**Background**

Builders of gantries and transfer machines need a short, fully enclosed linear slide that carries heavy tooling. They bring their own servo motor, gearbox, sensors and cables, so they want a bare, motor-driven axis. We expect to sell 1,000 a year. We are a maker of automation components with machining, sheet-metal work, printing and assembly in house. Suppliers nearby cast, forge, extrude, mould, cut gears, grind and plate, and standard parts come from the trade.

**Goals**

- Stroke 200 mm, with 50 kg on a level axis. The load's centre may lie 100 mm above the mounting face and 50 mm to one side.
- Thrust 800 N; 1.5 m/s at full load within the stroke.
- Repeatability 0.1 mm, approached from one side.
- Coasting into either end at 0.3 m/s with full load does no damage.
- Greasing without removing the load or any cover.
- Works cost up to 400 euros.

**Constraints**

- Length up to 750 mm, height up to 105 mm, width up to 120 mm without the input shaft. Mass up to 10 kg.
- The motor stands beside the axis, square to the travel. It drives through a clamp coupling on a plain 16 mm h7 shaft end, at least 30 mm long. The same parts must allow the shaft on either side.
- The load is fixed with eight M5 screws: two rows 60 mm apart, 45 mm pitch.
- The machine bed holds the axis with M5 screws in two rows 50 mm apart, at any place along it.
- The buyer fits two limit sensors and a home sensor, all fork light barriers, and sets their positions on site.
- Dry hall, 10 to 40 °C, with dust and falling chips. Nothing thicker than 2 mm may get inside.

The designer's answer:

I start with the forces. The load and about 2 kg of carriage make 52 kg, and 800 N accelerates that at 15 m/s². Reaching 1.5 m/s takes 1.5² / (2 × 15) = 75 mm and stopping takes the same, so the move fits in 200 mm. The load then pushes back with 750 N, well above the mounting face, and this loads the guide more than the weight does.

**Which drive turns the corner**

The motor must stand square to the travel. A ball screw of 20 mm lead would turn at 4,500 rpm for 1.5 m/s and would need a bevel gear to bring its shaft out sideways. A rack would put the motor on the carriage. A toothed belt needs neither: its pulley shaft already lies across the axis. I take a 25 mm wide AT5 polyurethane belt with steel cords.

The pulley's size comes from what lies between the two belt runs. The lower run returns under the rail seat, and the upper run passes over the ball blocks, whose tops are at 59 mm. With 32 teeth the pulley is 49.7 mm across, and 6.85 mm stays between the blocks and the belt's toothed face for a clamp. With 28 teeth it would be 6.4 mm smaller, and above the same lower run the clamp would have under 0.5 mm.

One turn moves the carriage 32 × 5 = 160 mm, so 1.5 m/s is about 560 rpm. The torque is 800 N × 25.5 mm = 20.4 N m. A 750 W servo with 2.4 N m rated and about 7 N m peak gives 12 and 35 N m through a 5:1 gearbox. That is enough to accelerate, but the buyer must limit the peak to 20 N m.

**Keeping the short run taut**

At the drive end of travel about 66 mm of free belt lies on one side of the carriage and about 890 mm on the other. The short side takes 890 / 956 = 93% of any thrust. If the thrust slackens it, it loses 744 N, so I tension each run to 800 N. If the thrust pulls it, it carries about 1,545 N. Either pulley then sees at most 2 × 800 + 800 = 2,400 N.

Each belt end lies in a steel clamp with 18 grooves. At 88 N a tooth these bear just under 1,590 N. The clamps sit in a tunnel under the carriage and hook into its roof, so their small screws press the belt but need not hold its pull.

At the drive end, two 6007 bearings stand either side of the pulley. Their 35 mm bore leaves room for a hub round the keyed 16 mm shaft. One 62 mm bore runs right through the block, and the 55 mm pulley flanges pass it, so the finished pulley slides in from either side. That answers the wish for a shaft on either hand; a blue plate closes the unused mouth. The shaft stands 34 mm clear of the hub.

At the idler end, two 6202 bearings take 1,200 N each. With a rating of about 7.7 kN they last (7.7 / 1.2)³ = 264 million turns, or 42,000 km. The idler sits in a sliding fork that two M5 screws draw back. Both screws lie on the centre line, so they do not steer the belt. A set screw then presses the fork against one wall, which squares and locks it. The end plate bends under the pull: 2,400 × 45.6 / 4 = 27,400 N mm on about 346 mm³, or 79 MPa, which 6061-T6 carries with its yield of about 240 MPa.

**One rail in an extruded body**

At its worst the load tips the carriage with 750 N × 131 mm = 98 N m. Two ball blocks 78 mm apart turn that into 1.3 kN each, plus 250 N of weight. The side offset gives 25 N m of roll, or 12.5 N m a block; across a 20 mm rail that is about 625 N. Under acceleration it also gives 750 N × 50 mm = 37.5 N m of yaw, or about 480 N sideways on each block. A size-20 block holds over 20 kN, so a second rail would add cost and width for nothing.

The mass limit and the cost aim both point to aluminium extrusions. The body section brings the belt channel, bed slots and sensor slots with it. Plates screwed into a box would need each of these milled. Both end blocks are cut from one further section. Castings would need the same faces and bores machined, and a pattern for each block. The carriage is extruded too.

Bed slots in the body section alone, with pockets to drop the nuts in, would serve only 388 mm of the 650. So they run on through the blocks, spacers and end plates, and the nuts slide in from either end. The slots are 6.3 mm deep and would break into a drive bore 5 mm above the bed. The bore therefore lies 10 mm up, which leaves 3.7 mm between them and makes the axis 5 mm taller.

Four M5 rods, 500 mm long, draw the blocks onto the profile. The belt's pull closes these joints anyway; the rods hold them against the motor's weight and torque. They end in blind threads short of the drive bore, so no screw head breaks into the bearing seats.

The body is 80 mm wide. That leaves room for sensor brackets reaching 18 mm out on one side, held by nuts that slide along the slots.

**A slot that closes behind the carriage**

Bellows would gather chips in their folds and need room for the folded stack at each end. A stainless strip on the top slot needs none, and the carriage cover can run out over the end blocks. Magnets hold the strip's edges. In the carriage two acetal ramps lift it 8 mm over the bridge, and rollers lay it down again. At 0.15 mm thick on a 110 mm radius it sees 190,000 × 0.075 / 110 = 130 MPa, low for hard spring strip, which yields near 1,000 MPa.

The carriage cover has eight windows, bosses and bevelled ends. At 1,000 a year a mould costs less than milling each one, so it is ABS; ramps and roller frames are moulded as well. Brackets, flag and side cover are laser-cut. Rail, ball blocks, bearings, belt, bumpers and screws are bought.

**Putting it together**

The magnets, nut strip, slot nuts and rail go into the profile first, then the carriage on its ball blocks. The drive head is built on the bench. Blocks and rods follow, then the idler in its fork, and the belt is threaded round. Each belt end is laid in its clamp in the open, and both clamps go into the tunnel together. After tensioning come ramps, strip, rollers and cover. One run over the stroke settles the strip before its ends are clamped. There are no cables inside; sensor leads run outside. For greasing, each nipple is driven up to a plugged 8 mm port in the side and reached with a nozzle longer than 30 mm.

**Verdicts, and where it is thin**

- Stroke: met, 208 mm between the bumpers.
- Load and its offsets: met at the guide, with about 2.6 kN on a block at worst against over 20 kN.
- Thrust: not yet shown from 10 to 40 °C. It is met by calculation only while each run stays between about 745 and 840 N. Below that the short run goes slack under full thrust, and above it the clamps' teeth are overloaded. Heat may break that window: over the hall's 30 K the body grows about 0.35 mm a metre more than the belt's steel cords. That change in tension must be worked out, and the cords' allowed pull checked against 1,545 N; if either fails, the clamps need more teeth or the belt more width. Whether the setting stays in that window is to be tested.
- Speed: met by calculation; the small strip rollers need a running test.
- Repeatability: to be tested.
- Ends: to be tested. The stop is 0.5 × 52 × 0.3² = 2.3 J, and each bumper pair is meant for 3 J. The motor's rotor adds to the 2.3 J and must be counted in. Faster runs rely on the buyer's controller checking speed against braking distance: a limit switch at the end of the stroke leaves 4 mm, and stopping from 1.5 m/s takes 75 mm.
- Greasing: met. The nipples stand 86 mm from the carriage's middle, which runs 104 mm either way.
- Size: met, 650 mm long, 98 mm high and 104 mm wide over brackets and cover screws.
- Mass: to be weighed. The estimate is 9.4 kg.
- Shaft side, load screws and sensor places: met. The shaft end is long enough, but drawn at 15.98 mm it misses h7, whose lower limit is 15.982 mm; it must go to 15.99 mm.
- Bed screws: met along the whole axis, up to 4 mm from either end, where an 8 mm nut lies flush.
- Chips: met, with 1 mm slits beside the carriage's neck. Fine dust can enter.
- Temperature: to be tested. The idler bearings' tight fit in aluminium may be gone about 25 K above room temperature, near 45 °C, so a warm pulley in a 40 °C hall is close. The rings must therefore also be bonded in, or the bore made tighter.
- Cost: not costed. This must be done against the 400 euros before release. One extrusion for both end blocks, a single rail, a moulded cover and bought parts serve it.

Two more trade-offs remain. The idler's pull hangs on two M3 screws in line with the belt, 1,200 N each. At 1.6 N m they are preloaded to about 2.7 kN, so they must be class 12.9 and locked. There is also no brake, and the buyer's motor cannot hold an upright load once the belt tears. The axis is therefore sold for level use only, and its manual must forbid mounting it upright.

design.py (build123d, millimetres) builds the pieces and their assembly, and ends with product, the parts list, where each made piece names the folder of its shop programs. Its other words: bodies: what moves as one, the first standing still; joins: how the copies of a body hold; joints: a tree, each at 0 in the pose drawn; flexible: thin and springy; stops: copies that meet at the end of a range; couples: gears, screws, belts and cables; order: each copy with the way it comes from, and how far; show: about six seconds of the product at work; bends: pressed aside as the other moves; part_of: the larger machine; in_place: wound, tied or threaded where it sits; carries: the load of its use; yearly: how many are made in a year; spec: the ratings, loads, sizes and flows of such a product; tools: tool points with their payload; tolerances: datums, sizes and fits that matter, by piece. Part 1 of 2:

FILE: design.py
"""Enclosed belt-driven linear module, size 80, stroke 200: a bare axis with a side input shaft."""

import math

from build123d import *


# Ratings: kg on a level axis, and N along it
payload, thrust = 50, 800
belt_tension = thrust  # set in each run; at the end of the stroke the short run loses 93% of the thrust
pulley_pull = 2 * belt_tension + thrust  # both runs together never pull harder on a pulley
# The limit switches stop the axis. The bumpers take 3 J: the full payload at 0.3 m/s at most, as in a failed homing run.

# Body
body_w, body_h = 80, 80
profile_l, spacer_t, block_l, plate_t = 414, 5, 107, 6
top_r, plate_r, foot_r, die_r = 3, 1.5, 1.5, 0.4
lead_in = 0.5
side = body_w / 2
block_x = profile_l / 2 + spacer_t
plate_x = block_x + block_l
end_x = plate_x + plate_t

# Slots and grooves
slot_z = (19, 66)
slot_open, slot_lip, slot_w, slot_depth = 5, 1.5, 8.4, 4.5
line_z, line_w, line_depth = 51, 2, 1.5
pocket_w, pocket_r, nut_pocket_l = 9, 3.5, 13
head_pocket_x, head_pocket_l, head_pocket_depth = 73, 22, 8
spacer_notch_y, plate_notch_y = 26, 34
base_slot_y, base_open, base_lip, base_w, base_depth = 25, 5.5, 2, 9, 6.3  # T-slots for M5 nuts DIN 557, open at both ends of the axis
base_mill_w, base_mill_r = 13, 2  # the same slots, milled through the spacers and end plates
grease_d, plug_head_d, plug_head_t, plug_lip_d, plug_lip_t = 8, 11, 1, 9.2, 1.5  # greasing port in the far side
magnet_y, magnet_w, magnet_t, glue_gap = 21, 3, 1.5, 0.1  # the magnets hold the sealing strip's edges down

# Inside of the profile and the blocks
opening_w, lip_z = 36, 75.5
room_w, room_z = 50, 30.5
block_room_w, block_floor = 45.6, 12  # the tension fork slides between the walls as they are extruded
channel = (-14, 14, 4, 19.5)  # the belt's return run: from y to y, from z to z
chambers = [(16.5, 24, 9, 27.5), (27.5, 36.5, 26, 38), (27.5, 36.5, 48, 59)]
chamber_r = 1.5
seat_z, seat_w = 29, 20.1
bar_open, bar_lip, bar_slot_w, bar_slot_depth = 5.5, 2, 10, 7.5
bar_w, bar_t, bar_l = 9.525, 5, 380
window_w, window_z, window_r = 29, (12, 71), 4

# Metric screws: pitch, clearance hole, and heads to ISO 4762, ISO 7380 and ISO 10642
pitch = {3: 0.5, 4: 0.7, 5: 0.8, 6: 0.75}  # M6 is the grease nipples' fine thread
tap_drill = {3: 2.5, 4: 3.3, 5: 4.2}
clear = {3: 3.4, 4: 4.5, 5: 5.5}
counterbore = {3: 6, 5: 9}
cap_head = {3: (5.5, 2.5), 5: (8.5, 4)}  # diameter, key
sunk_head = {3: (6.72, 2), 4: (8.96, 2.5), 5: (11.2, 3)}
button_d, button_h, button_key = 5.7, 1.65, 2

# Body joints: four M5 tie rods run from sleeve nuts in the idler block to blind threads in the drive block, short of its bore
tie_y, tie_l, tie_thread, tie_grip = 29.5, 500, 15, 12
tie_nut_l, tie_nut_grip = 25, 11
tie_seat = tie_l - tie_grip - tie_nut_grip - 2 * block_x  # from the idler block's inner face
wall_hole_y, wall_hole_z = 34, 43  # end plate screws, and the dowels in line with them
plate_thread = 10
dowel_d, dowel_l, dowel_depth, dowel_play, dowel_lead, dowel_drill, reamer_room = 4, 20, 8, 0.02, 0.3, 3.8, 2
bumper_y, bumper_z, bumper_d, bumper_l = 18.5, 70, 10, 15
cover_plate_l, cover_plate_h, cover_plate_t, cover_plate_r = 104, 78, 4.76, 2
cover_plate_pitch = 86

# Belt drive: AT5 belt on 32 teeth, 160 mm a turn
belt_pitch, belt_w, belt_back, tooth_h, tooth_tip, tooth_angle = 5, 25, 1.5, 1.2, 2.5, 25
teeth, pulley_d, pulley_root_d, pulley_w = 32, 49.7, 47.2, 27
groove_top, groove_floor = 3.75, 2.6
lead = teeth * belt_pitch
pitch_r = lead / (2 * math.pi)
flange_d, flange_t, spigot_d, bead_d, bead_t = 55, 1.21, 43, 44.2, 0.6
shoulder_d, vee_w = 40, 1.4
flange_bore = spigot_d + 0.1
flare_r, flare_angle, flare_bend = 25.5, 15, 4  # the flanges' rims lean away from the belt
pulley_span = 531  # leaves a whole number of teeth between the belt clamps
axis_z, drive_x = 41, -263
idler_x = drive_x + pulley_span
belt_top = axis_z + pulley_d / 2 + belt_back
bead_z = pulley_w / 2 + flange_t + bead_t

# Drive end: bearings 6007-2RS, tight on the pulley only, circlips DIN 472, key DIN 6885
drive_bearing, drive_ball = (35, 62, 14), 8
bearing_y = 21
drive_bore = 62.02  # 62 H7: the outer rings slide in; its mouth also centres the buyer's motor adapter
drive_clip = (62, 65, 2, 5.5)  # bore, groove, thickness, width
drive_clip_groove_w, drive_clip_turn = 2.15, 150
hub_d, collar_d, collar_y = 35.01, 34.9, 53  # the seats are k5; the bearing slips over the collar
hub_y = bearing_y + drive_bearing[2]
shaft_d, shaft_fit, shaft_y = 16, 0.02, 87  # a plain 16 h7 end, for a clamp coupling
shaft_head_d, shaft_head_l, relief_d, relief_y = 20, 4, 22, 8
key_w, key_l, key_y, keyway_depth, hub_keyway_depth = 5, 36, 32, 3, 2.3
set_screw_y, set_screw_l = 46, 6

# Idler end: bearings 6202-2RS, circlips DIN 471 and DIN 472
idler_bearing = (15, 35, 11)
idler_bore, idler_band, idler_shoulder_d = 34.97, [-0.007, 0.009], 31  # 35 P6: the outer rings turn under load, and stay tight in warm aluminium
idler_clip, idler_clip_groove_w = (35, 37, 1.5, 3.4), 1.6
axle_d, axle_l, axle_flat = 14.99, 44.2, 6
axle_clip, axle_clip_groove_w = (15, 14.3, 1, 2.2), 1.1
fork_w, fork_cheek, fork_front, fork_gap, fork_back, fork_cheek_top, fork_edge = 44.6, 6, 16, 30, 14, 14, 1
fork_h = 2 * (axis_z - block_floor)
fork_slot_w, axle_thread = 15.05, 8
axle_screw_y = (fork_w - fork_cheek) / 2
tension_pitch = 44
lock_l, lock_z = 16, 33  # a set screw presses the fork against the block's near wall, which squares the idler
lock_x = idler_x + fork_gap + fork_back / 2

# Guide: size-20 ball rail with two square blocks
rail_w, rail_h, rail_l, rail_pitch, rail_holes = 20, 17.5, 410, 60, 7
rail_bore = (6, 9.5, 8.5)  # hole, counterbore, its depth
rail_cap_t = 2.5
rail_flank = [(rail_w / 2 - waist, z) for waist, z in ((0, 0), (0, 6), (2.5, 8.5), (2.5, 11), (0, 13.5), (0, 15), (2.5, rail_h))]
runner_w, runner_h, runner_l, runner_steel_l, runner_lift = 44, 30, 77.5, 50.5, 4.6
runner_holes, runner_thread, runner_x, runner_play = (36, 32), 6, 39, 0.04
nipple_d, nipple_thread, nipple_drop, nipple_square, nipple_l, nipple_head_x, nipple_reach = 6, 5.5, 6, 9, 12.5, 8, 10
grease_z = seat_z + runner_h - nipple_drop

# Carriage
carriage_x = 2
carriage_l, carriage_w, wall_w, pad_z = 190, 72, 12, 98
pad_pitch, short_pad_l, long_pad_l, pad_thread = 45, 23, 38, 10
foot_z = seat_z + runner_h
foot_w, neck_z, ledge_z, neck_w, wing_z, bridge_z, bridge_l, bridge_r = 48.6, 74.5, 75.5, 34, 81, 87, 90, 5
tunnel_w, runner_screw_z = 26, 69.5
datum_h = 4  # the shoulder on the near foot, which lines up the reference sides of both ball blocks
strike_x, strike_y, strike_r = 88, 10, 3.5  # the bumpers reach into notches in the corners of the feet
small_thread = 7
wall_y = (carriage_w - wall_w) / 2
pad_holes = [k * pad_pitch for k in (-1.5, -0.5, 0.5, 1.5)]
pads = sorted((s * x, length) for s in (-1, 1) for x, length in ((pad_pitch / 2, short_pad_l), ((carriage_l - long_pad_l) / 2, long_pad_l)))
lands = [(x0 + l0 / 2, x1 - l1 / 2) for (x0, l0), (x1, l1) in zip(pads, pads[1:])]

# Belt clamps, with x from the carriage's middle: 18 teeth of 88 N bear 1590 N, against 1545 N in the short run
clamp_teeth, first_tooth = 18, 8.5
clamp_squeeze, tooth_relief = 0.3, 0.2  # into the belt's back; under its teeth
clamp_tail, stop_x, clamp_neck, clamp_end, rebate_x = 0.5, 6.5, 65, 96.5, 62.7
clamp_tongue_w, clamp_w, clamp_r, clamp_root_r = 25.4, 35, 1, 3.5  # the head passes the profile's opening
clamp_lift, hook_h = 1.2, 1  # the screws lift the clamp off the ball block, and its stop hooks into the tunnel's roof
clamp_holes, clamp_head_x, clamp_screw_z, clamp_gap_w = (12, 29), 76, 70.5, 4
clamp_z = foot_z + clamp_lift
clamp_top = belt_top - belt_back + clamp_squeeze - clamp_z
clamp_seat = belt_top - belt_back - tooth_h - tooth_relief - clamp_z  # the grooves' floor, and the head's margins, which limit the squeeze
clamp_h = belt_top + hook_h - clamp_z
clamp_grooves = [first_tooth + k * belt_pitch for k in range(clamp_teeth)]
groove_half = tooth_tip / 2 - tooth_relief * math.tan(math.radians(tooth_angle))
tail_screw_x = (clamp_tail + stop_x) / 2
drive_phase, idler_phase = (-360 / lead * ((carriage_x + s * first_tooth - x) % belt_pitch) for s, x in ((-1, drive_x), (1, idler_x)))
key_turn = drive_phase + 2 * 360 / teeth

# Carriage cover
cover_l, cover_w, cover_z, cover_h, cover_wall = 240, 78, 81.5, 15.5, 2.2
cover_bevel, cover_r, cover_edge, window_play, window_run_out, draft_angle = 3, 3, 1.5, 0.35, 1.5, 1
flag_notch_l, flag_notch_h = 40, 12
root_r = 0.6  # inside corners of the mouldings
boss_d, boss_h, boss_seat_d = 7.5, 2, 9  # under each countersink, in a spot face of the carriage
wiper_w, wiper_h, wiper_t, wiper_squeeze = 70, 12, 3, 0.2  # felt, inside each end wall
land_z = cover_z + cover_h - cover_wall

# Sealing strip and its guides
strip_w = 46
strip_t, strip_lift, strip_slope, strip_r = 0.15, 8, 11, 110
strip_run = (strip_lift - 2 * strip_r * (1 - math.cos(math.radians(strip_slope)))) / math.sin(math.radians(strip_slope))
strip_foot = bridge_l / 2 + 2 * strip_r * math.sin(math.radians(strip_slope)) + strip_run * math.cos(math.radians(strip_slope))
strip_clamp_l, strip_clamp_t, strip_clamp_corner, strip_screw_pitch = 12, 1.52, 2, 20
strip_screw_x = end_x - plate_t / 2
strip_take_up = 1  # the strip is cut to its length over the hump and carries no tension; its slotted ends take up the rest
strip_end = end_x - strip_take_up
ramp_wall, ramp_r, ramp_well_d, ramp_boss_d, ramp_screw_pitch = 2, 3.5, 7, 10.4, 14.4
ramp_h = body_h + strip_lift - ledge_z
ramp_l = (carriage_l - bridge_l) / 2
ramp_x = (carriage_l - ramp_l) / 2
roller_d, roller_l, roller_bore, roller_y = 10, 12, 4.1, 17
roller_z = body_h + strip_t + roller_d / 2
frame_w, frame_t, frame_z, frame_arch_z, frame_reach = 71, 3, (81, 94), 88.5, 14
arm_y, arm_t, arm_h, finger_w, finger_t = 25.5, 3.2, 9.5, 22, 2.5
frame_screw_y, frame_screw_z, frame_setting = 31.5, 88, 1  # slots let the rollers down onto the strip
pin_hole, pin_d, pin_l, pin_groove_d, pin_groove_w, pin_groove_y, pin_edge = 4, 3.97, 57.6, 3.2, 0.7, 27, 0.3  # for E-clips DIN 6799

# Sensor flag and brackets
sheet_t, bend_r = 1.21, 1.25
flag_t, flag_bend_r = 1.9, 2
flag_w, flag_z, flag_top, flag_tip, flag_r = 18, 81.5, 93, 59, 3
flag_screw_pitch, flag_screw_z = 10, 89.5
bracket_l, bracket_top, shelf_z, shelf_w, bracket_r = 60, 69.5, 50, 18, 1
bracket_x, bracket_pitch, bracket_screw_pitch = -72, 65, 50
sensor_y, sensor_slot_w, sensor_slot_l, sensor_eye_d, sensor_hole_d, sensor_hole_pitch = 11, 3, 9.5, 4.5, 2.5, 8
flag_y = side + sensor_y + flag_t / 2  # the blade runs through the middle of the light barriers' forks, 2 below a beam 10 above the shelf
nut_l, nut_w, nut_t, nut_nose_w, nut_nose_h = 10, 8, 2.3, 4.7, 1.3

ON_BASE = (Align.CENTER, Align.CENTER, Align.MIN)
BELOW = (Align.CENTER, Align.CENTER, Align.MAX)


def figure(corners):
    """A flat figure through corners (u, v), or (u, v, radius) where they are rounded."""
    with BuildSketch() as sketch:
        with BuildLine():
            Polyline([corner[:2] for corner in corners], close=True)
        make_face()
        for radius in sorted({corner[2] for corner in corners if len(corner) > 2}):
            spots = [corner[:2] for corner in corners if corner[2:] == (radius,)]
            fillet([v for v in sketch.vertices() if any(math.dist((v.X, v.Y), spot) < 1e-6 for spot in spots)], radius)
    return sketch.sketch


def both_sides(half):
    """The corners of a symmetric section, from those of its right half."""
    return half + [(-corner[0], *corner[1:]) for corner in reversed(half)]


def t_slot(opening, lip, width, depth):
    """The corners of a T-slot, as (across, into the wall)."""
    half = [(width / 2, depth), (width / 2, lip), (opening / 2, lip), (opening / 2, 0)]
    return [(-u, v) for u, v in reversed(half)] + half


def flank():
    """The base slot and the side wall that the profile and both blocks share, from the foot up to the lip."""
    base = [(base_slot_y + u, v, die_r) for u, v in t_slot(base_open, base_lip, base_w, base_depth)]
    low, high = ([(side - v, z + u, die_r) for u, v in t_slot(slot_open, slot_lip, slot_w, slot_depth)] for z in slot_z)
    line = [(side - v, line_z + u * line_w / 2, die_r) for u, v in ((-1, 0), (-1, line_depth), (1, line_depth), (1, 0))]
    return [*base, (side, 0, foot_r), *low, *line, *high, (side, body_h, top_r)]


def profile_corners(seat=seat_z, width=seat_w):
    """The main extrusion's outline, with the rail seat at that height and width."""
    half, floor = magnet_w / 2 + glue_gap, body_h - magnet_t - glue_gap
    groove = [(magnet_y + half, body_h), (magnet_y + half, floor), (magnet_y - half, floor), (magnet_y - half, body_h)]
    room = [(opening_w / 2, body_h, die_r), (opening_w / 2, lip_z, die_r), (room_w / 2, lip_z, die_r), (room_w / 2, room_z, chamber_r)]
    bar = [(bar_open / 2, seat), (bar_open / 2, seat_z - bar_lip), (bar_slot_w / 2, seat_z - bar_lip), (bar_slot_w / 2, seat_z - bar_slot_depth, die_r)]
    return both_sides(flank() + groove + room + [(width / 2, room_z), (width / 2, seat)] + bar)


def profile_voids():
    spans = [channel, *chambers, *((-y1, -y0, z0, z1) for y0, y1, z0, z1 in chambers)]
    return [[(y, z, chamber_r) for y, z in ((y0, z0), (y1, z0), (y1, z1), (y0, z1))] for y0, y1, z0, z1 in spans]


def block_corners():
    room = [(opening_w / 2, body_h, die_r), (opening_w / 2, lip_z, die_r), (block_room_w / 2, lip_z, die_r), (block_room_w / 2, block_floor, die_r)]
    return both_sides(flank() + room)


def carriage_corners(stock=0):
    """The carriage extrusion's outline, with that stock on the feet, the datum shoulder, the tunnel's roof and the pads."""
    inner, foot, top, datum = carriage_w / 2 - wall_w, foot_z - stock, pad_z + stock, stock - runner_w / 2
    half = [(tunnel_w / 2, belt_top - stock), (tunnel_w / 2, foot), (foot_w / 2, foot), (foot_w / 2, neck_z), (neck_w / 2, neck_z), (neck_w / 2, wing_z),
            (carriage_w / 2, wing_z), (carriage_w / 2, top), (inner, top), (inner, bridge_z)]
    corners = both_sides(half)
    corners[-3:-2] = [(-foot_w / 2, foot_z - datum_h), (datum, foot_z - datum_h), (datum, foot)]
    return [(y, z - foot_z) for y, z in corners]


def plate_slot():
    """The base slot through a spacer or end plate, wide enough that the cutter's round corners clear the nut."""
    slot = t_slot(base_open, base_lip, base_mill_w, base_depth)
    return [(base_slot_y + u, v, base_mill_r) if abs(u) > base_open / 2 else (base_slot_y + u, v) for u, v in slot]


def plate_corners(radius):
    return both_sides([*plate_slot(), (side, 0, foot_r), (side, body_h, radius)])


def grid(along, across, centre=0):
    """Four points of a rectangle about (centre, 0)."""
    return [(centre + i * along / 2, j * across / 2) for i in (-1, 1) for j in (-1, 1)]


def facing(point, normal):
    """A place on a face, with z pointing out of it."""
    return Plane(point, z_dir=normal).location


def sink(diameter, depth):
    """A flat-bottomed hole below each current place."""
    Cylinder(diameter / 2, depth, align=BELOW, mode=Mode.SUBTRACT)


def drill_depth(size, depth):
    return depth + 3 * pitch[size]


def tapped(size, depth):
    """A blind tapped hole below each current place."""
    sink(size, depth)
    sink(tap_drill[size], drill_depth(size, depth))


def dowel_hole(diameter, depth):
    """A reamed hole with a lead-in below each current place."""
    sink(diameter, depth)
    Cone(diameter / 2, diameter / 2 + dowel_lead, dowel_lead, align=BELOW, mode=Mode.SUBTRACT)


def countersunk(size):
    """A through hole for an ISO 10642 screw below each current place."""
    CounterSinkHole(clear[size] / 2, sunk_head[size][0] / 2, counter_sink_angle=90)


tie_spots = [(s * tie_y, z) for s in (-1, 1) for z in slot_z]
wall_spots = [(s * wall_hole_y, wall_hole_z) for s in (-1, 1)]
bumper_spots = [(s * bumper_y, bumper_z) for s in (-1, 1)]
tension_spots = [(0, axis_z + s * tension_pitch / 2) for s in (-1, 1)]
rail_spots = [(k - (rail_holes - 1) / 2) * rail_pitch for k in range(rail_holes)]
pad_spots = [(x, s * wall_y) for x in pad_holes for s in (-1, 1)]
cover_spots = [(k * pad_pitch, s * wall_y) for k in (-1, 0, 1) for s in (-1, 1)]
runner_spots = [spot for s in (-1, 1) for spot in grid(*runner_holes, s * runner_x)]
clamp_spots = [spot for s in (-1, 1) for spot in grid(*clamp_holes, s * clamp_head_x)]
tail_spots = [(s * tail_screw_x, 0) for s in (-1, 1)]
ramp_spots = grid(2 * ramp_x, ramp_screw_pitch)
ramp_wells = [(0, s * ramp_screw_pitch / 2) for s in (-1, 1)]
frame_spots = grid(carriage_l, 2 * frame_screw_y)
cover_plate_spots = [(s * cover_plate_pitch / 2, z - body_h / 2) for s in (-1, 1) for z in slot_z]
bore_x = -block_x - drive_x  # the drive bore, from the block's inner face


def make_main_profile():
    with BuildPart() as part:
        with BuildSketch(Plane.YZ):
            add(figure(profile_corners()))
            for void in profile_voids():
                add(figure(void), mode=Mode.SUBTRACT)
            with Locations(tie_spots):
                Circle(clear[5] / 2, mode=Mode.SUBTRACT)
        extrude(amount=profile_l / 2, both=True)
        for way in (-1, 1):
            # pockets where slot nuts drop in
            with BuildSketch(Plane.XZ.offset(way * side)):
                with Locations([(s * profile_l / 2, z) for s in (-1, 1) for z in slot_z]):
                    RectangleRounded(2 * nut_pocket_l, pocket_w, pocket_r)
            extrude(amount=-way * slot_depth, mode=Mode.SUBTRACT)
            with Locations([facing((way * profile_l / 2, y, z), (way, 0, 0)) for y, z in wall_spots]):
                dowel_hole(dowel_d, dowel_depth)
        # each ball block's nipple is driven up to this port for greasing
        with Locations(facing((0, side, grease_z), (0, 1, 0))):
            sink(plug_head_d, plug_head_t)
            sink(grease_d, side)
    return part.part


def end_block():
    """A length of the block extrusion along +x from its inner face, with the holes for the dowels and the end plate."""
    with BuildPart() as part:
        with BuildSketch(Plane.YZ):
            add(figure(block_corners()))
        extrude(amount=block_l)
        with Locations([facing((block_l, y, z), (1, 0, 0)) for y, z in wall_spots]):
            tapped(4, plate_thread)
        with Locations([facing((0, y, z), (-1, 0, 0)) for y, z in wall_spots]):
            dowel_hole(dowel_d + dowel_play, dowel_depth)
            sink(dowel_drill, dowel_depth + reamer_room)
    return part.part


def make_drive_block():
    bore, groove = drive_bore / 2, drive_clip[1] / 2
    half = [(bore, hub_y), (groove, hub_y), (groove, hub_y + drive_clip_groove_w), (bore, hub_y + drive_clip_groove_w), (bore, side - lead_in),
            (bore + 2 * lead_in, side + lead_in), (0, side + lead_in)]  # the lead-ins run out past the block's sides
    with BuildPart() as part:
        add(end_block())
        with Locations([facing((0, y, z), (-1, 0, 0)) for y, z in tie_spots]):
            tapped(5, tie_thread)
        # one bore for both bearings, with a circlip groove at each end
        with BuildSketch(Plane((bore_x, 0, axis_z))):
            add(figure([(r, -y) for r, y in reversed(half)] + half))
        revolve(axis=Axis((bore_x, 0, axis_z), (0, 1, 0)), mode=Mode.SUBTRACT)
    return part.part


def make_idler_block():
    with BuildPart() as part:
        add(end_block())
        with Locations([facing((block_l, y, z), (1, 0, 0)) for y, z in tie_spots]):
            CounterBoreHole(clear[5] / 2, counterbore[5] / 2, block_l - tie_seat)
        with Locations(facing((lock_x - block_x, side, lock_z), (0, 1, 0))):
            sink(5, side)
        # pockets over the ends of the sleeve nuts
        for way in (-1, 1):
            with BuildSketch(Plane.XZ.offset(way * side)):
                with Locations([(head_pocket_x + head_pocket_l / 2, z) for z in slot_z]):
                    RectangleRounded(head_pocket_l, pocket_w, pocket_r)
            extrude(amount=-way * head_pocket_depth, mode=Mode.SUBTRACT)
    return part.part


def notched_corners(notch_y, radius):
    """The body's outline with the base slots, and a notch at each T-slot in the sides, through which slot nuts pass."""
    half = pocket_w / 2
    notches = [corner for z in slot_z for corner in ((side, z - half, die_r), (notch_y, z - half, pocket_r), (notch_y, z + half, pocket_r), (side, z + half, die_r))]
    return both_sides([*plate_slot(), (side, 0, foot_r), *notches, (side, body_h, radius)])


def window_corners():
    return both_sides([(window_w / 2, z, window_r) for z in window_z])


def make_spacer():
    with BuildPart() as part:
        with BuildSketch():
            add(figure(notched_corners(spacer_notch_y, top_r)))
            add(figure(window_corners()), mode=Mode.SUBTRACT)
        extrude(amount=spacer_t)
        with Locations([facing((y, z, height), (0, 0, way)) for y, z in wall_spots for height, way in ((0, -1), (spacer_t, 1))]):
            dowel_hole(dowel_d + dowel_play, spacer_t)
        with Locations(bumper_spots):
            Hole(4 / 2)
    return part.part


def end_plate(corners, tension_holes):
    with BuildPart() as part:
        extrude(figure(corners), plate_t, dir=(0, 0, 1))
        with Locations([(y, z, plate_t) for y, z in wall_spots]):
            countersunk(4)
        for y, z in tension_holes:
            with Locations((y, z, plate_t)):
                countersunk(5)
        with Locations([facing((s * strip_screw_pitch / 2, body_h, plate_t / 2), (0, 1, 0)) for s in (-1, 1)]):
            tapped(3, small_thread)
    return part.part


def make_drive_end_plate():
    return end_plate(notched_corners(plate_notch_y, plate_r), [])


def make_idler_end_plate():
    return end_plate(plate_corners(plate_r), tension_spots)


def make_side_cover():
    with BuildPart() as part:
        with BuildSketch():
            RectangleRounded(cover_plate_l, cover_plate_h, cover_plate_r)
        extrude(amount=cover_plate_t)
        with Locations(cover_plate_spots):
            Hole(clear[3] / 2)
    return part.part


def make_nut_strip():
    with BuildPart() as part:
        Box(bar_l, bar_w, bar_t, align=BELOW)
        with Locations([(x, 0) for x in rail_spots]):
            Hole(5 / 2)
    return part.part


def make_carriage():
    top, ledge = pad_z - foot_z, ledge_z - foot_z
    with BuildPart() as part:
        with BuildSketch(Plane.YZ):
            add(figure(carriage_corners()))
        extrude(amount=carriage_l / 2, both=True)
        # lands between the pads, on which the cover is screwed
        for x0, x1 in lands:
            with Locations(((x0 + x1) / 2, 0, land_z - foot_z)):
                Box(x1 - x0, carriage_w, top, align=ON_BASE, mode=Mode.SUBTRACT)
        # ledges for the ramps, beyond the bridge
        with BuildSketch(Plane.XY.offset(ledge)):
            with Locations([(s * carriage_l / 2, 0) for s in (-1, 1)]):
                RectangleRounded(2 * ramp_l, carriage_w - 2 * wall_w, bridge_r)
        extrude(amount=top, mode=Mode.SUBTRACT)
        # rebates across the feet, on which the heads of the belt clamps seat
        with Locations([(s * carriage_l / 2, 0, clamp_z + clamp_seat - foot_z) for s in (-1, 1)]):
            Box(carriage_l - 2 * rebate_x, foot_w, top, align=BELOW, mode=Mode.SUBTRACT)
        # notches whose floors strike the bumpers
        with BuildSketch():
            with Locations(grid(carriage_l, foot_w)):
                RectangleRounded(carriage_l - 2 * strike_x, foot_w - 2 * strike_y, strike_r)
        extrude(amount=ledge, mode=Mode.SUBTRACT)
        # the slot in the middle takes the clamps' stops, and its walls the belt's pull
        with Locations((0, 0, clamp_z + clamp_h - foot_z)):
            Box(2 * stop_x, foot_w, top, align=BELOW, mode=Mode.SUBTRACT)
        with Locations([(x, y, bridge_z - foot_z) for x, y in tail_spots]):
            CounterBoreHole(clear[3] / 2, counterbore[3] / 2, bridge_z - clamp_screw_z)
        with Locations([(x, y, bridge_z - foot_z) for x, y in runner_spots]):
            sink(counterbore[5], bridge_z - runner_screw_z)
            sink(clear[5], top)
        # beside the belt the screws' holes are opened into the tunnel
        with BuildSketch():
            with Locations([(x, 0) for x, y in runner_spots if y > 0]):
                SlotCenterToCenter(runner_holes[1], clear[5], rotation=90)
            with Locations([(x, 0) for x, y in clamp_spots if y > 0]):
                SlotCenterToCenter(clamp_holes[1], clamp_gap_w, rotation=90)
        extrude(amount=belt_top - foot_z, mode=Mode.SUBTRACT)
        with Locations([(x, y, ledge) for x, y in clamp_spots]):
            sink(counterbore[3], ledge_z - clamp_screw_z)
            sink(clear[3], ledge)
        with Locations([(x, y, ledge) for x, y in ramp_spots]):
            sink(3, ledge)
        with Locations([(x, y, top) for x, y in pad_spots]):
            tapped(5, pad_thread)
        with Locations([(x, y, land_z - boss_h - foot_z) for x, y in cover_spots]):
            Cylinder(boss_seat_d / 2, boss_h, align=ON_BASE, mode=Mode.SUBTRACT)
            tapped(3, small_thread)
        with Locations([facing((x, y, frame_screw_z - foot_z), (x, 0, 0)) for x, y in frame_spots]):
            tapped(3, small_thread)
        with Locations([facing((s * flag_screw_pitch / 2, -carriage_w / 2, flag_screw_z - foot_z), (0, -1, 0)) for s in (-1, 1)]):
            tapped(3, small_thread)
    return part.part


def clamp_corners():
    """A head with four screws at +x, a nose that passes between the bumpers, and a tongue that reaches through the carriage's tunnel to its middle."""
    half = [(clamp_tongue_w / 2, clamp_tail, clamp_r), (clamp_tongue_w / 2, clamp_neck, clamp_root_r), (clamp_w / 2, clamp_neck, clamp_r),
            (clamp_w / 2, strike_x, clamp_r), (clamp_tongue_w / 2, strike_x, clamp_root_r), (clamp_tongue_w / 2, clamp_end, clamp_r)]
    return [(x, y, radius) for y, x, radius in reversed(both_sides(half))]


def make_belt_clamp():
    """Its origin lies under the carriage's middle. The belt's cut end lies against the stop on its tail."""
    mouth = groove_half + (clamp_top - clamp_seat) * math.tan(math.radians(tooth_angle))
    onward = (Align.MIN, Align.CENTER, Align.MIN)
    with BuildPart() as part:
        extrude(figure(clamp_corners()), clamp_h, dir=(0, 0, 1))
        with Locations((stop_x, 0, clamp_top)):
            Box(clamp_end, clamp_w, clamp_h, align=onward, mode=Mode.SUBTRACT)
        with Locations([(0, s * (clamp_tongue_w + clamp_w) / 2, clamp_seat) for s in (-1, 1)]):
            Box(clamp_end, clamp_w, clamp_h, align=onward, mode=Mode.SUBTRACT)
        # grooves with the flanks of the AT5 tooth; the first runs out square at the stop
        with BuildSketch(Plane.XZ):
            with Locations([(x, 0) for x in clamp_grooves]):
                add(figure(both_sides([(groove_half, clamp_seat), (mouth, clamp_top)])))
            with Locations((stop_x, clamp_seat)):
                Rectangle(first_tooth - stop_x, clamp_h, align=(Align.MIN, Align.MIN))
        extrude(amount=clamp_w / 2, both=True, mode=Mode.SUBTRACT)
        # lead-ins on the tail
        with BuildSketch(Plane.XZ):
            with Locations((clamp_tail, 0), (clamp_tail, clamp_h)):
                RegularPolygon(lead_in, 4)
        extrude(amount=clamp_w / 2, both=True, mode=Mode.SUBTRACT)
        with Locations([(tail_screw_x, 0), *grid(*clamp_holes, clamp_head_x)]):
            Hole(3 / 2)
    return part.part


def cover_form():
    with BuildPart() as part:
        with BuildSketch():
            RectangleRounded(cover_l, cover_w, cover_r)
        extrude(amount=cover_h, taper=draft_angle)
        with BuildSketch(Plane.XZ):
            add(figure(both_sides([(cover_l / 2, 0), (cover_l / 2, cover_h - cover_bevel), (cover_l / 2 - cover_bevel, cover_h)])))
        extrude(amount=cover_w, both=True, mode=Mode.INTERSECT)
        with BuildSketch(Plane.YZ):
            add(figure(both_sides([(cover_w / 2, 0), (cover_w / 2 - cover_h * math.tan(math.radians(draft_angle)), cover_h, cover_edge)])))
        extrude(amount=cover_l, both=True, mode=Mode.INTERSECT)
    return part.part


def make_carriage_cover():
    inside = cover_h - cover_wall
    with BuildPart() as room:
        with BuildSketch():
            RectangleRounded(cover_l - 2 * cover_wall, cover_w - 2 * cover_wall, cover_r - 2)
        extrude(amount=inside, taper=draft_angle)
        with Locations([(x, y, inside) for x, y in cover_spots]):
            Cone(boss_d / 2 - boss_h * math.tan(math.radians(draft_angle)), boss_d / 2, boss_h, align=BELOW, mode=Mode.SUBTRACT)
        fillet(room.edges().group_by(Axis.Z)[-1], root_r)
    with BuildPart() as part:
        add(cover_form())
        add(room.part, mode=Mode.SUBTRACT)
        # windows for the pads
        with BuildSketch():
            for x, length in pads:
                with Locations((x, -wall_y), (x, wall_y)):
                    RectangleRounded(length + 2 * window_play, wall_w + 2 * window_play, 2 * window_play)
        extrude(amount=cover_h, mode=Mode.SUBTRACT)
        # they run out through the rounded edges
        with BuildSketch(Plane.XY.offset(cover_h - window_run_out)):
            for x, length in pads:
                with Locations((x, -cover_w / 2), (x, cover_w / 2)):
                    Rectangle(length + 2 * window_play, wall_w)
        extrude(amount=window_run_out, mode=Mode.SUBTRACT)
        # notch for the flag
        with BuildSketch(Plane.XZ.offset(carriage_w / 2)):
            add(figure(both_sides([(flag_notch_l / 2, 0), (flag_notch_l / 2 - flag_notch_h * math.tan(math.radians(draft_angle)), flag_notch_h, root_r)])))
        extrude(amount=wall_w, mode=Mode.SUBTRACT)
        with Locations([(x, y, cover_h) for x, y in cover_spots]):
            countersunk(3)
    return part.part


def make_wiper():
    """Its wiping edge lies on y = 0."""
    with BuildPart() as part:
        with BuildSketch():
            RectangleRounded(wiper_w, wiper_h, lead_in, align=(Align.CENTER, Align.MIN))
        extrude(amount=wiper_t)
    return part.part


def strip_path(left, right, above=0):
    """The line of the strip's underside (or a line above it) over the carriage's middle, from x = left to right; z = 0 is the body's top."""
    with BuildLine() as line:
        start = bridge_l / 2
        crest = CenterArc((start, strip_lift - strip_r), strip_r + above, 90, -strip_slope)
        foot = CenterArc((strip_foot, strip_r), strip_r - above, -90, -strip_slope)
        Line(min(crest.vertices(), key=lambda v: v.Y), max(foot.vertices(), key=lambda v: v.Y))
        mirror(about=Plane.YZ)
        Line((-start, strip_lift + above), (start, strip_lift + above))
        Line((left, above), (-strip_foot, above))
        Line((strip_foot, above), (right, above))
    return line.line


def strip_slots(end):
    """The open slots in both ends of a strip that reaches that far each way from the body's middle."""
    with BuildSketch() as sketch:
        with Locations(grid(2 * end, strip_screw_pitch, -carriage_x)):
            SlotCenterToCenter(2 * (end_x - strip_screw_x), clear[3])
    return sketch.sketch


def make_sealing_strip():
    left, right = -strip_end - carriage_x, strip_end - carriage_x
    with BuildPart() as part:
        with BuildSketch(Plane.XZ):
            with BuildLine():
                add([strip_path(left, right), strip_path(left, right, strip_t)])
                for x in (left, right):
                    Line((x, 0), (x, strip_t))
            make_face()
        extrude(amount=strip_w / 2, both=True)
        extrude(strip_slots(strip_end), strip_t, mode=Mode.SUBTRACT)
    return part.part


def under_strip(below):
    """What lies more than that far under the strip, about the ramp's origin."""
    floor = -body_h
    with BuildPart() as part:
        with BuildSketch(Plane.XZ.shift_origin((-ramp_x, 0, body_h - ledge_z))):
            with BuildLine():
                add(strip_path(-cover_l, cover_l, -below))
                Polyline((-cover_l, -below), (-cover_l, floor), (cover_l, floor), (cover_l, -below))
            make_face()
        extrude(amount=strip_w, both=True)
    return part.part


def ramp_hollow():
    """The room under the ramp's skin, round the bosses of its screws."""
    with BuildPart() as part:
        with BuildSketch():
            RectangleRounded(ramp_l - 2 * ramp_wall, neck_w - 2 * ramp_wall, ramp_r - ramp_wall)
        extrude(amount=ramp_h, taper=draft_angle)
        add(under_strip(ramp_wall), mode=Mode.INTERSECT)
        with Locations(ramp_wells):
            Cone(ramp_boss_d / 2, ramp_boss_d / 2 + ramp_h * math.tan(math.radians(draft_angle)), ramp_h, align=ON_BASE, mode=Mode.SUBTRACT)
        skin = [face for face in part.faces() if face.normal_at().Z > 0.9]
        fillet([edge for face in skin for edge in face.edges() if sum(edge in other.edges() for other in skin) == 1], root_r)
    return part.part


def make_strip_ramp():
    with BuildPart() as part:
        with BuildSketch():
            RectangleRounded(ramp_l, neck_w, ramp_r)
        extrude(amount=ramp_h + ramp_wall, taper=draft_angle)
        add(under_strip(0), mode=Mode.INTERSECT)
        add(ramp_hollow(), mode=Mode.SUBTRACT)
        with Locations([(x, y, ramp_wall) for x, y in ramp_wells]):
            Cone(ramp_well_d / 2, ramp_well_d / 2 + ramp_h * math.tan(math.radians(draft_angle)), ramp_h, align=ON_BASE, mode=Mode.SUBTRACT)
        fillet(part.edges().filter_by_position(Axis.Z, ramp_wall - 0.01, ramp_wall + 0.01).filter_by(GeomType.CIRCLE), root_r)
        with Locations(ramp_wells):
            Hole(clear[3] / 2)
    return part.part


def make_hold_down_frame(drilled=True):
    """Its back lies on z = 0 and its arms point along +z; y = 0 is the height of the roller pin."""
    low, high, arch = (z - roller_z for z in (*frame_z, frame_arch_z))
    leg = arm_y - arm_t / 2
    with BuildPart() as part:
        extrude(figure(both_sides([(leg, arch, 1), (leg, low), (frame_w / 2, low, 1), (frame_w / 2, high, 1)])), frame_t, dir=(0, 0, 1))
        with BuildSketch(Plane.XY.offset(frame_t)):
            with Locations((-arm_y, low), (arm_y, low)):
                Rectangle(arm_t, arm_h, align=(Align.CENTER, Align.MIN))
            # the finger keeps the rollers over the strip's edges
            with Locations((0, arch)):
                Rectangle(finger_w, finger_t, align=(Align.CENTER, Align.MIN))
        extrude(amount=frame_reach, taper=draft_angle)
        with BuildSketch():
            with Locations([(s * frame_screw_y, frame_screw_z - roller_z) for s in (-1, 1)]):
                SlotCenterToCenter(frame_setting, clear[3], rotation=90)
        extrude(amount=frame_t, mode=Mode.SUBTRACT)
        if drilled:
            with Locations(facing((0, 0, strip_foot - carriage_l / 2), (1, 0, 0))):
                Hole(pin_hole / 2)
    return part.part


def make_roller():
    with BuildPart() as part:
        Cylinder(roller_d / 2, roller_l)
        chamfer(part.edges().filter_by(GeomType.CIRCLE), lead_in)
        Hole(roller_bore / 2)
    return part.part


def grooved_pin(diameter, length, groove_d, groove_w, groove_z, edge):
    with BuildPart() as part:
        Cylinder(diameter / 2, length)
        chamfer(part.edges().filter_by(GeomType.CIRCLE), edge)
        with BuildSketch(Plane.XZ):
            with Locations([(groove_d / 2, s * (groove_z + groove_w / 2)) for s in (-1, 1)]):
                Rectangle(diameter, groove_w, align=(Align.MIN, Align.CENTER))
        revolve(axis=Axis.Z, mode=Mode.SUBTRACT)
    return part.part


def make_roller_pin():
    return grooved_pin(pin_d, pin_l, pin_groove_d, pin_groove_w, pin_groove_y, pin_edge)


def rim(swaged):
    """Radius and height of a pulley's rim from the teeth outward; unswaged, the bead's metal is a longer spigot."""
    seat = [(pulley_d / 2, pulley_w / 2), (spigot_d / 2, pulley_w / 2)]
    if swaged:
        return seat + [(spigot_d / 2, bead_z - bead_t), (bead_d / 2, bead_z - bead_t), (bead_d / 2, bead_z), (shoulder_d / 2, bead_z)]
    lip = bead_z + bead_t * (bead_d**2 - spigot_d**2) / (spigot_d**2 - shoulder_d**2)
    return seat + [(spigot_d / 2, lip), (shoulder_d / 2, lip)]


def pulley_grooves():
    """The 32 grooves for an AT5 belt, one of them on +x."""
    floor, top = (math.sqrt((d / 2) ** 2 - (w / 2) ** 2) for d, w in ((pulley_root_d, groove_floor), (pulley_d, groove_top)))
    half = [(floor, groove_floor / 2), (top, groove_top / 2), (pitch_r, groove_top / 2)]
    with BuildSketch() as sketch:
        with PolarLocations(0, teeth):
            add(figure([(u, -v) for u, v in half] + half[::-1]))
    return sketch.sketch


def make_drive_pulley(swaged=True):
    """The collar points along +z."""
    hub = rim(swaged) + [(shoulder_d / 2, bearing_y), (hub_d / 2, bearing_y)]
    front = [(hub_d / 2, hub_y), (collar_d / 2, hub_y + lead_in), (collar_d / 2, collar_y - lead_in), (collar_d / 2 - lead_in, collar_y),
             (shaft_d / 2 + lead_in, collar_y), (shaft_d / 2, collar_y - lead_in), (shaft_d / 2, relief_y), (relief_d / 2, relief_y)]
    back = [(relief_d / 2, lead_in - hub_y), (relief_d / 2 + lead_in, -hub_y), (hub_d / 2 - lead_in, -hub_y), (hub_d / 2, lead_in - hub_y)]
    with BuildPart() as part:
        with BuildSketch(Plane.XZ):
            add(figure(hub + front + back + [(r, -z) for r, z in reversed(hub)]))
        revolve(axis=Axis.Z)
        extrude(pulley_grooves(), pulley_w / 2, both=True, mode=Mode.SUBTRACT)
        with Locations((0, 0, relief_y)):
            Box(shaft_d / 2 + hub_keyway_depth, key_w, collar_y, align=(Align.MIN, Align.CENTER, Align.MIN), mode=Mode.SUBTRACT)
        with Locations(facing((collar_d / 2, 0, set_screw_y), (1, 0, 0))):
            sink(5, collar_d / 2)
    return part.part


def make_idler_pulley(swaged=True):
    """The bearings go in from +z. A ring punch spreads each lip and leaves a vee in the face."""
    seat, bore, groove, vee = idler_bearing[2], idler_bore / 2, idler_clip[1] / 2, shoulder_d / 2
    vee_depth = bead_t * (bead_d**2 - spigot_d**2) / (4 * vee * vee_w)
    lip = [(vee + vee_w / 2, bead_z), (vee, bead_z - vee_depth), (vee - vee_w / 2, bead_z)]
    outer = rim(True)[:-1] + lip if swaged else rim(False)[:2] + [(spigot_d / 2, bead_z)]
    inner = [(bore + lead_in, bead_z), (bore, bead_z - lead_in), (bore, seat + idler_clip_groove_w), (groove, seat + idler_clip_groove_w), (groove, seat), (bore, seat),
             (bore, -seat), (idler_shoulder_d / 2, -seat), (idler_shoulder_d / 2, -bead_z)]
    with BuildPart() as part:
        with BuildSketch(Plane.XZ):
            add(figure(outer + inner + [(r, -z) for r, z in reversed(outer)]))
        revolve(axis=Axis.Z)
        extrude(pulley_grooves(), pulley_w / 2, both=True, mode=Mode.SUBTRACT)
    return part.part


def flange_face(above, start, end):
    """Radius and height of the flange's face toward the belt (or of a face that far above it), from radius start to end."""
    angle = math.radians(flare_angle)
    knee = flare_r - above * math.tan(angle / 2)
    return [(start, above), (knee, above, flare_bend + flange_t - above), (end, above + (end - knee) * math.tan(angle))]


def make_pulley_flange():
    span = flange_bore / 2, flange_d / 2
    with BuildPart() as part:
        with BuildSketch(Plane.XZ):
            add(figure(flange_face(0, *span) + flange_face(flange_t, *span)[::-1]))
        revolve(axis=Axis.Z)
    return part.part


def make_input_shaft():
    r, head, back = (shaft_d - shaft_fit) / 2, shaft_head_d / 2, relief_y - shaft_head_l
    with BuildPart() as part:
        with BuildSketch(Plane.XZ):
            add(figure([(0, back), (head - lead_in, back), (head, back + lead_in), (head, relief_y), (r, relief_y), (r, shaft_y - lead_in), (r - lead_in, shaft_y), (0, shaft_y)]))
        revolve(axis=Axis.Z)
        # keyway for the pulley
        with BuildSketch(Plane.YZ.offset(shaft_d / 2 - keyway_depth)):
            with Locations((0, key_y)):
                SlotOverall(key_l, key_w, rotation=90)
        extrude(amount=keyway_depth, mode=Mode.SUBTRACT)
    return part.part


def make_idler_shaft():
    flat_z = fork_w / 2 - fork_cheek
    with BuildPart() as part:
        add(grooved_pin(axle_d, axle_l, axle_clip[1], axle_clip_groove_w, idler_bearing[2], lead_in))
        with Locations([(0, axle_flat, s * (flat_z + fork_cheek / 2)) for s in (-1, 1)]):
            Box(axle_d, axle_d, fork_cheek, align=(Align.CENTER, Align.MIN, Align.CENTER), mode=Mode.SUBTRACT)
        with Locations([facing((0, axle_flat, s * axle_screw_y), (0, 1, 0)) for s in (-1, 1)]):
            sink(clear[3], axle_d)
    return part.part


def fork_corners():
    """The near side lies on the block's wall; the far side has the play."""
    near, far, h = -block_room_w / 2, fork_w / 2, fork_h / 2
    return [(far - fork_edge, -h), (far, fork_edge - h), (far, h - fork_edge), (far - fork_edge, h),
            (near + fork_edge, h), (near, h - fork_edge), (near, fork_edge - h), (near + fork_edge, -h)]


def make_tension_fork():
    """Its origin lies on the idler's axis."""
    back = fork_gap + fork_back
    with BuildPart() as part:
        with BuildSketch(Plane.YZ.offset(-fork_front)):
            add(figure(fork_corners()))
        extrude(amount=fork_front + back)
        # two low cheeks stay, with slots that take the shaft from the front, in line with the belt's pull
        with BuildSketch(Plane.YZ.offset(-fork_front)):
            Rectangle(fork_w - 2 * fork_cheek, fork_h)
            with Locations((0, fork_cheek_top)):
                Rectangle(block_room_w, fork_h, align=(Align.CENTER, Align.MIN))
        extrude(amount=fork_front + fork_gap, mode=Mode.SUBTRACT)
        with BuildSketch(Plane.XZ):
            with Locations(((axle_d - fork_slot_w - fork_front) / 2, 0)):
                SlotCenterToCenter(fork_front, fork_slot_w)
            add(figure([(x, z) for z, x in both_sides([(fork_slot_w / 2, fork_edge - fork_front), (fork_slot_w / 2 + fork_edge, -fork_front)])]))
        extrude(amount=fork_w, both=True, mode=Mode.SUBTRACT)
        with Locations([facing((0, s * axle_screw_y, 0), (-1, 0, 0)) for s in (-1, 1)]):
            tapped(3, axle_d / 2 + axle_thread)
        with Locations([facing((back, y, z - axis_z), (1, 0, 0)) for y, z in tension_spots]):
            sink(5, fork_back)
    return part.part


def make_strip_clamp():
    """Its origin lies between the screws; it reaches inward along -x."""
    with BuildPart() as part:
        with BuildSketch() as sketch:
            with Locations((plate_t / 2, 0)):
                Rectangle(strip_clamp_l, strip_w, align=(Align.MAX, Align.CENTER))
            chamfer(sketch.vertices().group_by(Axis.X)[0], strip_clamp_corner)
            fillet(sketch.vertices().group_by(Axis.X)[-1], bracket_r)
            with GridLocations(0, strip_screw_pitch, 1, 2):
                Circle(clear[3] / 2, mode=Mode.SUBTRACT)
        extrude(amount=strip_clamp_t)
    return part.part


def make_sensor_flag():
    """Its origin lies on the carriage's wall, between the screws."""
    reach, t, r = flag_y - carriage_w / 2, flag_t, flag_bend_r
    top, low, tip = (z - flag_screw_z for z in (flag_top, flag_z, flag_tip))
    with BuildPart() as part:
        with BuildSketch(Plane.YZ):
            add(figure([(0, top), (-t, top), (-t, low + t, r), (-reach, low + t, r + t), (-reach, tip), (t - reach, tip), (t - reach, low, r), (0, low, r + t)]))
        extrude(amount=flag_w / 2, both=True)
        fillet(part.edges().filter_by(Axis.Y).group_by(Axis.Z)[-1], flag_r)
        fillet(part.edges().filter_by(Axis.Y).group_by(Axis.Z)[0], bracket_r)
        with Locations([facing((s * flag_screw_pitch / 2, -t, 0), (0, -1, 0)) for s in (-1, 1)]):
            sink(clear[3], t)
    return part.part


def sensor_cutouts():
    """A keyhole slot and two holes at each end of the shelf take a fork light barrier."""
    with BuildSketch() as sketch:
        with GridLocations(bracket_l, 0, 2, 1):
            Rectangle(2 * sensor_slot_l, sensor_slot_w)
        with GridLocations(bracket_l - 2 * sensor_slot_l, 0, 2, 1):
            Circle(sensor_eye_d / 2)
        with GridLocations(bracket_screw_pitch, sensor_hole_pitch, 2, 2):
            Circle(sensor_hole_d / 2)
    return sketch.sketch


def make_sensor_bracket():
    """Its origin lies on the body's side, between the screws."""
    top, low, t = bracket_top - slot_z[1], shelf_z - slot_z[1], sheet_t
    with BuildPart() as part:
        with BuildSketch(Plane.YZ):
            add(figure([(0, top), (-t, top), (-t, low + t, bend_r), (-shelf_w, low + t), (-shelf_w, low), (0, low, bend_r + t)]))
        extrude(amount=bracket_l / 2, both=True)
        fillet(part.edges().filter_by(Axis.Y).group_by(Axis.Z)[-1] + part.edges().filter_by(Axis.Z).group_by(Axis.Y)[0], bracket_r)
        with Locations([facing((s * bracket_screw_pitch / 2, -t, 0), (0, -1, 0)) for s in (-1, 1)]):
            sink(clear[3], t)
        with BuildSketch(Plane((0, -sensor_y, low))):
            add(sensor_cutouts())
        extrude(amount=t, mode=Mode.SUBTRACT)
    return part.part


# Bought parts


def make_rail():
    hole, head, depth = rail_bore
    with BuildPart() as part:
        with BuildSketch(Plane.YZ):
            add(figure(both_sides(rail_flank)))
        extrude(amount=rail_l / 2, both=True)
        with Locations([(x, 0, rail_h) for x in rail_spots]):
            CounterBoreHole(hole / 2, head / 2, depth)
    return part.part


def make_rail_cap():
    with BuildPart() as part:
        Cylinder(rail_bore[1] / 2, rail_cap_t, align=BELOW)
        chamfer(part.edges().sort_by(Axis.Z)[0], lead_in)
    return part.part


def make_ball_block():
    """Its origin lies on the rail's seat; the grease nipple's thread is at +x."""
    with BuildPart() as part:
        with Locations((0, 0, runner_lift)):
            Box(runner_steel_l, runner_w, runner_h - runner_lift, align=ON_BASE)
            Box(runner_l, runner_w - 1, runner_h - runner_lift - 0.5, align=ON_BASE)
        with BuildSketch(Plane.YZ):
            add(figure(both_sides(rail_flank)))
            offset(amount=runner_play, kind=Kind.INTERSECTION)
        extrude(amount=runner_l, both=True, mode=Mode.SUBTRACT)
        with Locations(facing((runner_l / 2, 0, runner_h - nipple_drop), (1, 0, 0))):
            sink(nipple_d, runner_thread + 1)
        with Locations([(x, y, runner_h) for x, y in grid(*runner_holes)]):
            tapped(5, runner_thread)
    return part.part


def make_grease_nipple():
    """An elbow with a funnel head, which points along +y."""
    with BuildPart() as part:
        Box(nipple_square, nipple_square, nipple_l, align=ON_BASE)
        chamfer(part.edges().filter_by(Axis.Z), lead_in)
        Cylinder(nipple_d / 2, nipple_thread, align=BELOW)
        with Locations(facing((0, nipple_reach, nipple_head_x), (0, 1, 0))):
            Cylinder(nipple_d / 2, nipple_reach, align=BELOW)
            Cone(1, nipple_d / 2 - lead_in, 1, align=BELOW, mode=Mode.SUBTRACT)
    return part.part


def make_grease_plug():
    """Its face lies flush on z = 0, and its lip catches behind the profile's outer wall."""
    wall = side - max(y1 for y0, y1, z0, z1 in chambers)
    head, neck, lip = plug_head_d / 2 - 0.2, grease_d / 2, plug_lip_d / 2
    with BuildPart() as part:
        with BuildSketch(Plane.XZ):
            add(figure([(0, 0), (head, 0), (head, -plug_head_t), (neck, -plug_head_t), (neck, -wall), (lip, -wall), (neck - lead_in, -wall - plug_lip_t), (0, -wall - plug_lip_t)]))
        revolve(axis=Axis.Z)
    return part.part


def on_belt(s, inward):
    """The point that lies s along the belt from the top of the drive pulley, that far inside its toothed face."""
    r, half = pulley_d / 2 - inward, pulley_span + lead / 2
    turn, s = divmod(s % (2 * half), half)
    angle = max(s - pulley_span, 0) / pitch_r
    x, z = min(s, pulley_span) - pulley_span / 2 + r * math.sin(angle), r * math.cos(angle)
    return (-x, -z) if turn else (x, z)


def make_belt():
    """An open length, whose ends lie against the stops of the clamps."""
    root = tooth_tip / 2 + tooth_h * math.tan(math.radians(tooth_angle))
    tooth = [(-root, 0), (-tooth_tip / 2, tooth_h), (tooth_tip / 2, tooth_h), (root, 0)]
    count = round((2 * (pulley_span - first_tooth) + lead) / belt_pitch) + 1
    with BuildPart() as part:
        with BuildSketch():
            SlotCenterToCenter(pulley_span, pulley_d + 2 * belt_back)
            add(figure([on_belt(carriage_x + first_tooth - drive_x + k * belt_pitch + s, inward) for k in range(count) for s, inward in tooth]), mode=Mode.SUBTRACT)
            with Locations((carriage_x - drive_x - pulley_span / 2, pulley_d / 2)):
                Rectangle(2 * stop_x, 4 * belt_back, mode=Mode.SUBTRACT)
        extrude(amount=belt_w / 2, both=True)
    return part.part


def make_magnetic_strip():
    with BuildPart() as part:
        Box(profile_l, magnet_w, magnet_t, align=ON_BASE)
    return part.part


def inner_ring(bore, outside, width, ball=0):
    land = bore / 2 + 0.16 * (outside - bore)
    with BuildPart() as part:
        Cylinder(land, width, align=ON_BASE)
        Hole(bore / 2)
        chamfer(part.edges().filter_by(GeomType.CIRCLE).group_by(SortBy.RADIUS)[0], lead_in)
        if ball:
            with Locations((0, 0, width / 2)):
                Torus((bore + outside) / 4, ball / 2 + 0.04, mode=Mode.SUBTRACT)
    return part.part


def outer_ring(bore, outside, width, ball=0):
    land = 0.16 * (outside - bore)
    with BuildPart() as part:
        Cylinder(outside / 2, width, align=ON_BASE)
        chamfer(part.edges().filter_by(GeomType.CIRCLE), lead_in)
        with Locations(facing((0, 0, width), (0, 0, 1)), facing((0, 0, 0), (0, 0, -1))):
            sink(outside - 2 * land, lead_in)
        Hole(bore / 2 + land + 0.04)
        if ball:
            with Locations((0, 0, width / 2)):
                Torus((bore + outside) / 4, ball / 2)
    return part.part

def circlip(seat, groove, thickness, width):
    """A DIN 472 ring for a bore, or a DIN 471 ring for a shaft, as it sits in its groove; its gap lies on +x."""
    way = -1 if groove > seat else 1
    r, gap, lug = groove / 2, (0.2 if way < 0 else 0.1) * seat, 1.4 * width
    eye = r + way * lug / 2
    turn = math.degrees(math.asin((gap + lug) / 2 / eye))
    with BuildPart() as part:
        with BuildSketch():
            rims = [((0, 0), r), ((-way * width / 4, 0), r + way * 0.75 * width)][::-way]
            for (centre, radius), mode in zip(rims, (Mode.ADD, Mode.SUBTRACT)):
                with Locations(centre):
                    Circle(radius, mode=mode)
            Rectangle(groove, gap + lug / 2, align=(Align.MIN, Align.CENTER), mode=Mode.SUBTRACT)
            with PolarLocations(eye + way * 0.1, 2, -turn, 4 * turn):
                Circle(lug / 2)
                Circle(lug / 5, mode=Mode.SUBTRACT)
        extrude(amount=thickness)
    return part.part


def make_e_clip():
    with BuildPart() as part:
        with BuildSketch():
            Circle(7 / 2)
            Circle(pin_groove_d / 2, mode=Mode.SUBTRACT)
            Rectangle(7, 2.7, align=(Align.MIN, Align.CENTER), mode=Mode.SUBTRACT)
        extrude(amount=0.6)
    return part.part


def make_key():
    with BuildPart() as part:
        with BuildSketch(Plane.YZ):
            SlotOverall(key_l, key_w, rotation=90)
        extrude(amount=key_w)
    return part.part


def make_dowel():
    with BuildPart() as part:
        Cylinder(dowel_d / 2, dowel_l, align=ON_BASE)
        chamfer(part.edges().filter_by(GeomType.CIRCLE), 0.4)
    return part.part


def make_bumper():
    with BuildPart() as part:
        Cylinder(bumper_d / 2, bumper_l, align=ON_BASE)
        fillet(part.edges().sort_by(Axis.Z)[-1], 1)
        Cylinder(4 / 2, spacer_t, align=BELOW)
    return part.part


def make_slot_nut():
    with BuildPart() as part:
        Box(nut_l, nut_w, nut_t, align=BELOW)
        chamfer(part.edges().filter_by(Axis.X), 0.3)
        Box(nut_l, nut_nose_w, nut_nose_h, align=ON_BASE)
        Hole(3 / 2)
    return part.part


def screw(size, length, head, key):
    """A socket screw: head gives radius and height from the shank to the top face."""
    top, edge = head[-1][1], 0.12 * size
    with BuildPart() as part:
        with BuildSketch(Plane.XZ):
            add(figure([(0, -length), (size / 2 - edge, -length), (size / 2, edge - length), *head, (0, top)]))
        revolve(axis=Axis.Z)
        with BuildSketch(Plane.XY.offset(top)):
            RegularPolygon(key / 2, 6, major_radius=False)
        extrude(amount=-0.55 * key, mode=Mode.SUBTRACT)
    return part.part


def cap_screw(size, length):
    diameter, key = cap_head[size]
    return screw(size, length, [(size / 2, 0), (diameter / 2, 0), (diameter / 2, 0.9 * size), (diameter / 2 - 0.1 * size, size)], key)


def sunk_screw(size, length):
    diameter, key = sunk_head[size]
    return screw(size, length, [(size / 2, (size - diameter) / 2), (diameter / 2, 0)], key)


def button_screw(length):
    return screw(3, length, [(3 / 2, 0), (button_d / 2, 0), (button_d / 2, 0.25, 0.3), (2.3, 1.25, 2), (1.2, button_h)], button_key)


def set_screw(length):
    return screw(5, length, [(5 / 2, 0)], 2.5)


def make_tie_rod():
    with BuildPart() as part:
        Cylinder(5 / 2, tie_l, align=BELOW)
        chamfer(part.edges().filter_by(GeomType.CIRCLE), lead_in)
    return part.part


def make_tie_nut():
    """A round sleeve nut with a hexagon socket; it bears on z = 0."""
    diameter, key = cap_head[5]
    with BuildPart() as part:
        Cylinder(diameter / 2, tie_nut_l, align=ON_BASE)
        chamfer(part.edges().sort_by(Axis.Z)[-1], lead_in)
        with Locations(facing((0, 0, 0), (0, 0, -1))):
            tapped(5, tie_thread)
        with BuildSketch(Plane.XY.offset(tie_nut_l)):
            RegularPolygon(key / 2, 6, major_radius=False)
        extrude(amount=-key, mode=Mode.SUBTRACT)
    return part.part


if __name__ == "__main__":
    ends = (-1, 1)
    half_turn = {-1: Rot(0, 0, 180), 1: Rot(0, 0, 0)}
    across = Rot(90, 0, 0)  # z points to the shaft's side
    drive = Pos(drive_x, 0, axis_z) * across
    pulley = drive * Rot(0, 0, key_turn)
    idler = Pos(idler_x, 0, axis_z) * across
    carriage = Pos(carriage_x, 0, 0)
    flip = {1: Rot(0, 0, 0), -1: Rot(180, 0, 0)}
    upright = Plane.YZ.location
    brackets = [bracket_x + k * bracket_pitch for k in (-1, 0, 1)]
    bracket_screws = [x + s * bracket_screw_pitch / 2 for x in brackets for s in ends]
    near, far = across, Rot(-90, 0, 0)
    end_wall = Pos(cover_l / 2 - cover_wall, 0, cover_z) * Rot(0, -draft_angle, 0) * upright
    key_top = shaft_d / 2 - keyway_depth + key_w

    spacer, flange, dowel, bumper, slot_nut = make_spacer(), make_pulley_flange(), make_dowel(), make_bumper(), make_slot_nut()
    ball_block, belt_clamp, ramp, frame = make_ball_block(), make_belt_clamp(), make_strip_ramp(), make_hold_down_frame()
    roller, roller_pin, e_clip, nipple = make_roller(), make_roller_pin(), make_e_clip(), make_grease_nipple()
    magnet, strip_clamp, bracket = make_magnetic_strip(), make_strip_clamp(), make_sensor_bracket()
    drive_inner, drive_outer, drive_circlip = inner_ring(*drive_bearing, drive_ball), outer_ring(*drive_bearing, drive_ball), circlip(*drive_clip)
    idler_inner, idler_outer, shaft_circlip = inner_ring(*idler_bearing), outer_ring(*idler_bearing), circlip(*axle_clip)
    tie_rod, tie_nut, rail_cap, wiper, m5x16 = make_tie_rod(), make_tie_nut(), make_rail_cap(), make_wiper(), cap_screw(5, 16)
    m3x8, m3x10, m3x20 = cap_screw(3, 8), cap_screw(3, 10), cap_screw(3, 20)
    cover_screw, plate_screw, tension_screw = sunk_screw(3, 10), sunk_screw(4, 14), sunk_screw(5, 25)
    short_button, long_button = button_screw(5), button_screw(8)

    assembly = Compound(children=[
        Location() * make_main_profile(),  # Main profile-1
        half_turn[-1] * Pos(block_x, 0, 0) * make_drive_block(),  # Drive block-1
        Pos(block_x, 0, 0) * make_idler_block(),  # Idler block-1
        *[half_turn[s] * Pos(profile_l / 2, 0, 0) * upright * spacer for s in ends],  # Spacer
        half_turn[-1] * Pos(plate_x, 0, 0) * upright * make_drive_end_plate(),  # Drive end plate-1
        Pos(plate_x, 0, 0) * upright * make_idler_end_plate(),  # Idler end plate-1
        *[facing((s * (profile_l / 2 + (spacer_t - dowel_l) / 2), y, z), (s, 0, 0)) * dowel for s in ends for y, z in wall_spots],  # Dowel
        *[facing((block_x + tie_seat + tie_nut_grip, y, z), (1, 0, 0)) * tie_rod for y, z in tie_spots],  # Tie rod
        *[facing((block_x + tie_seat, y, z), (1, 0, 0)) * tie_nut for y, z in tie_spots],  # Tie nut
        *[facing((s * end_x, y, z), (s, 0, 0)) * plate_screw for s in ends for y, z in wall_spots],  # End plate screw
        *[facing((s * profile_l / 2, y, z), (-s, 0, 0)) * bumper for s in ends for y, z in bumper_spots],  # Bumper
        Pos(drive_x, side + cover_plate_t, body_h / 2) * across * make_side_cover(),  # Side cover-1
        *[Pos(drive_x + x, side + cover_plate_t, body_h / 2 + z) * far * long_button for x, z in cover_plate_spots],  # Side cover screw
        *[Pos(x, slot_lip - side, slot_z[1]) * near * slot_nut for x in bracket_screws],  # Slot nut
        *[Pos(drive_x + x, side - slot_lip, body_h / 2 + z) * far * slot_nut for x, z in cover_plate_spots],  # Slot nut
        *[Pos(x, -side, slot_z[1]) * bracket for x in brackets],  # Sensor bracket
        *[Pos(x, -side - sheet_t, slot_z[1]) * near * short_button for x in bracket_screws],  # Bracket screw
        Pos(0, side, grease_z) * far * make_grease_plug(),  # Grease plug-1
        Pos(0, 0, seat_z - bar_lip) * make_nut_strip(),  # Nut strip-1
        Pos(0, 0, seat_z) * make_rail(),  # Rail-1
        *[Pos(x, 0, seat_z + rail_h - rail_bore[2]) * m5x16 for x in rail_spots],  # Rail screw
        *[Pos(x, 0, seat_z + rail_h) * rail_cap for x in rail_spots],  # Rail cap
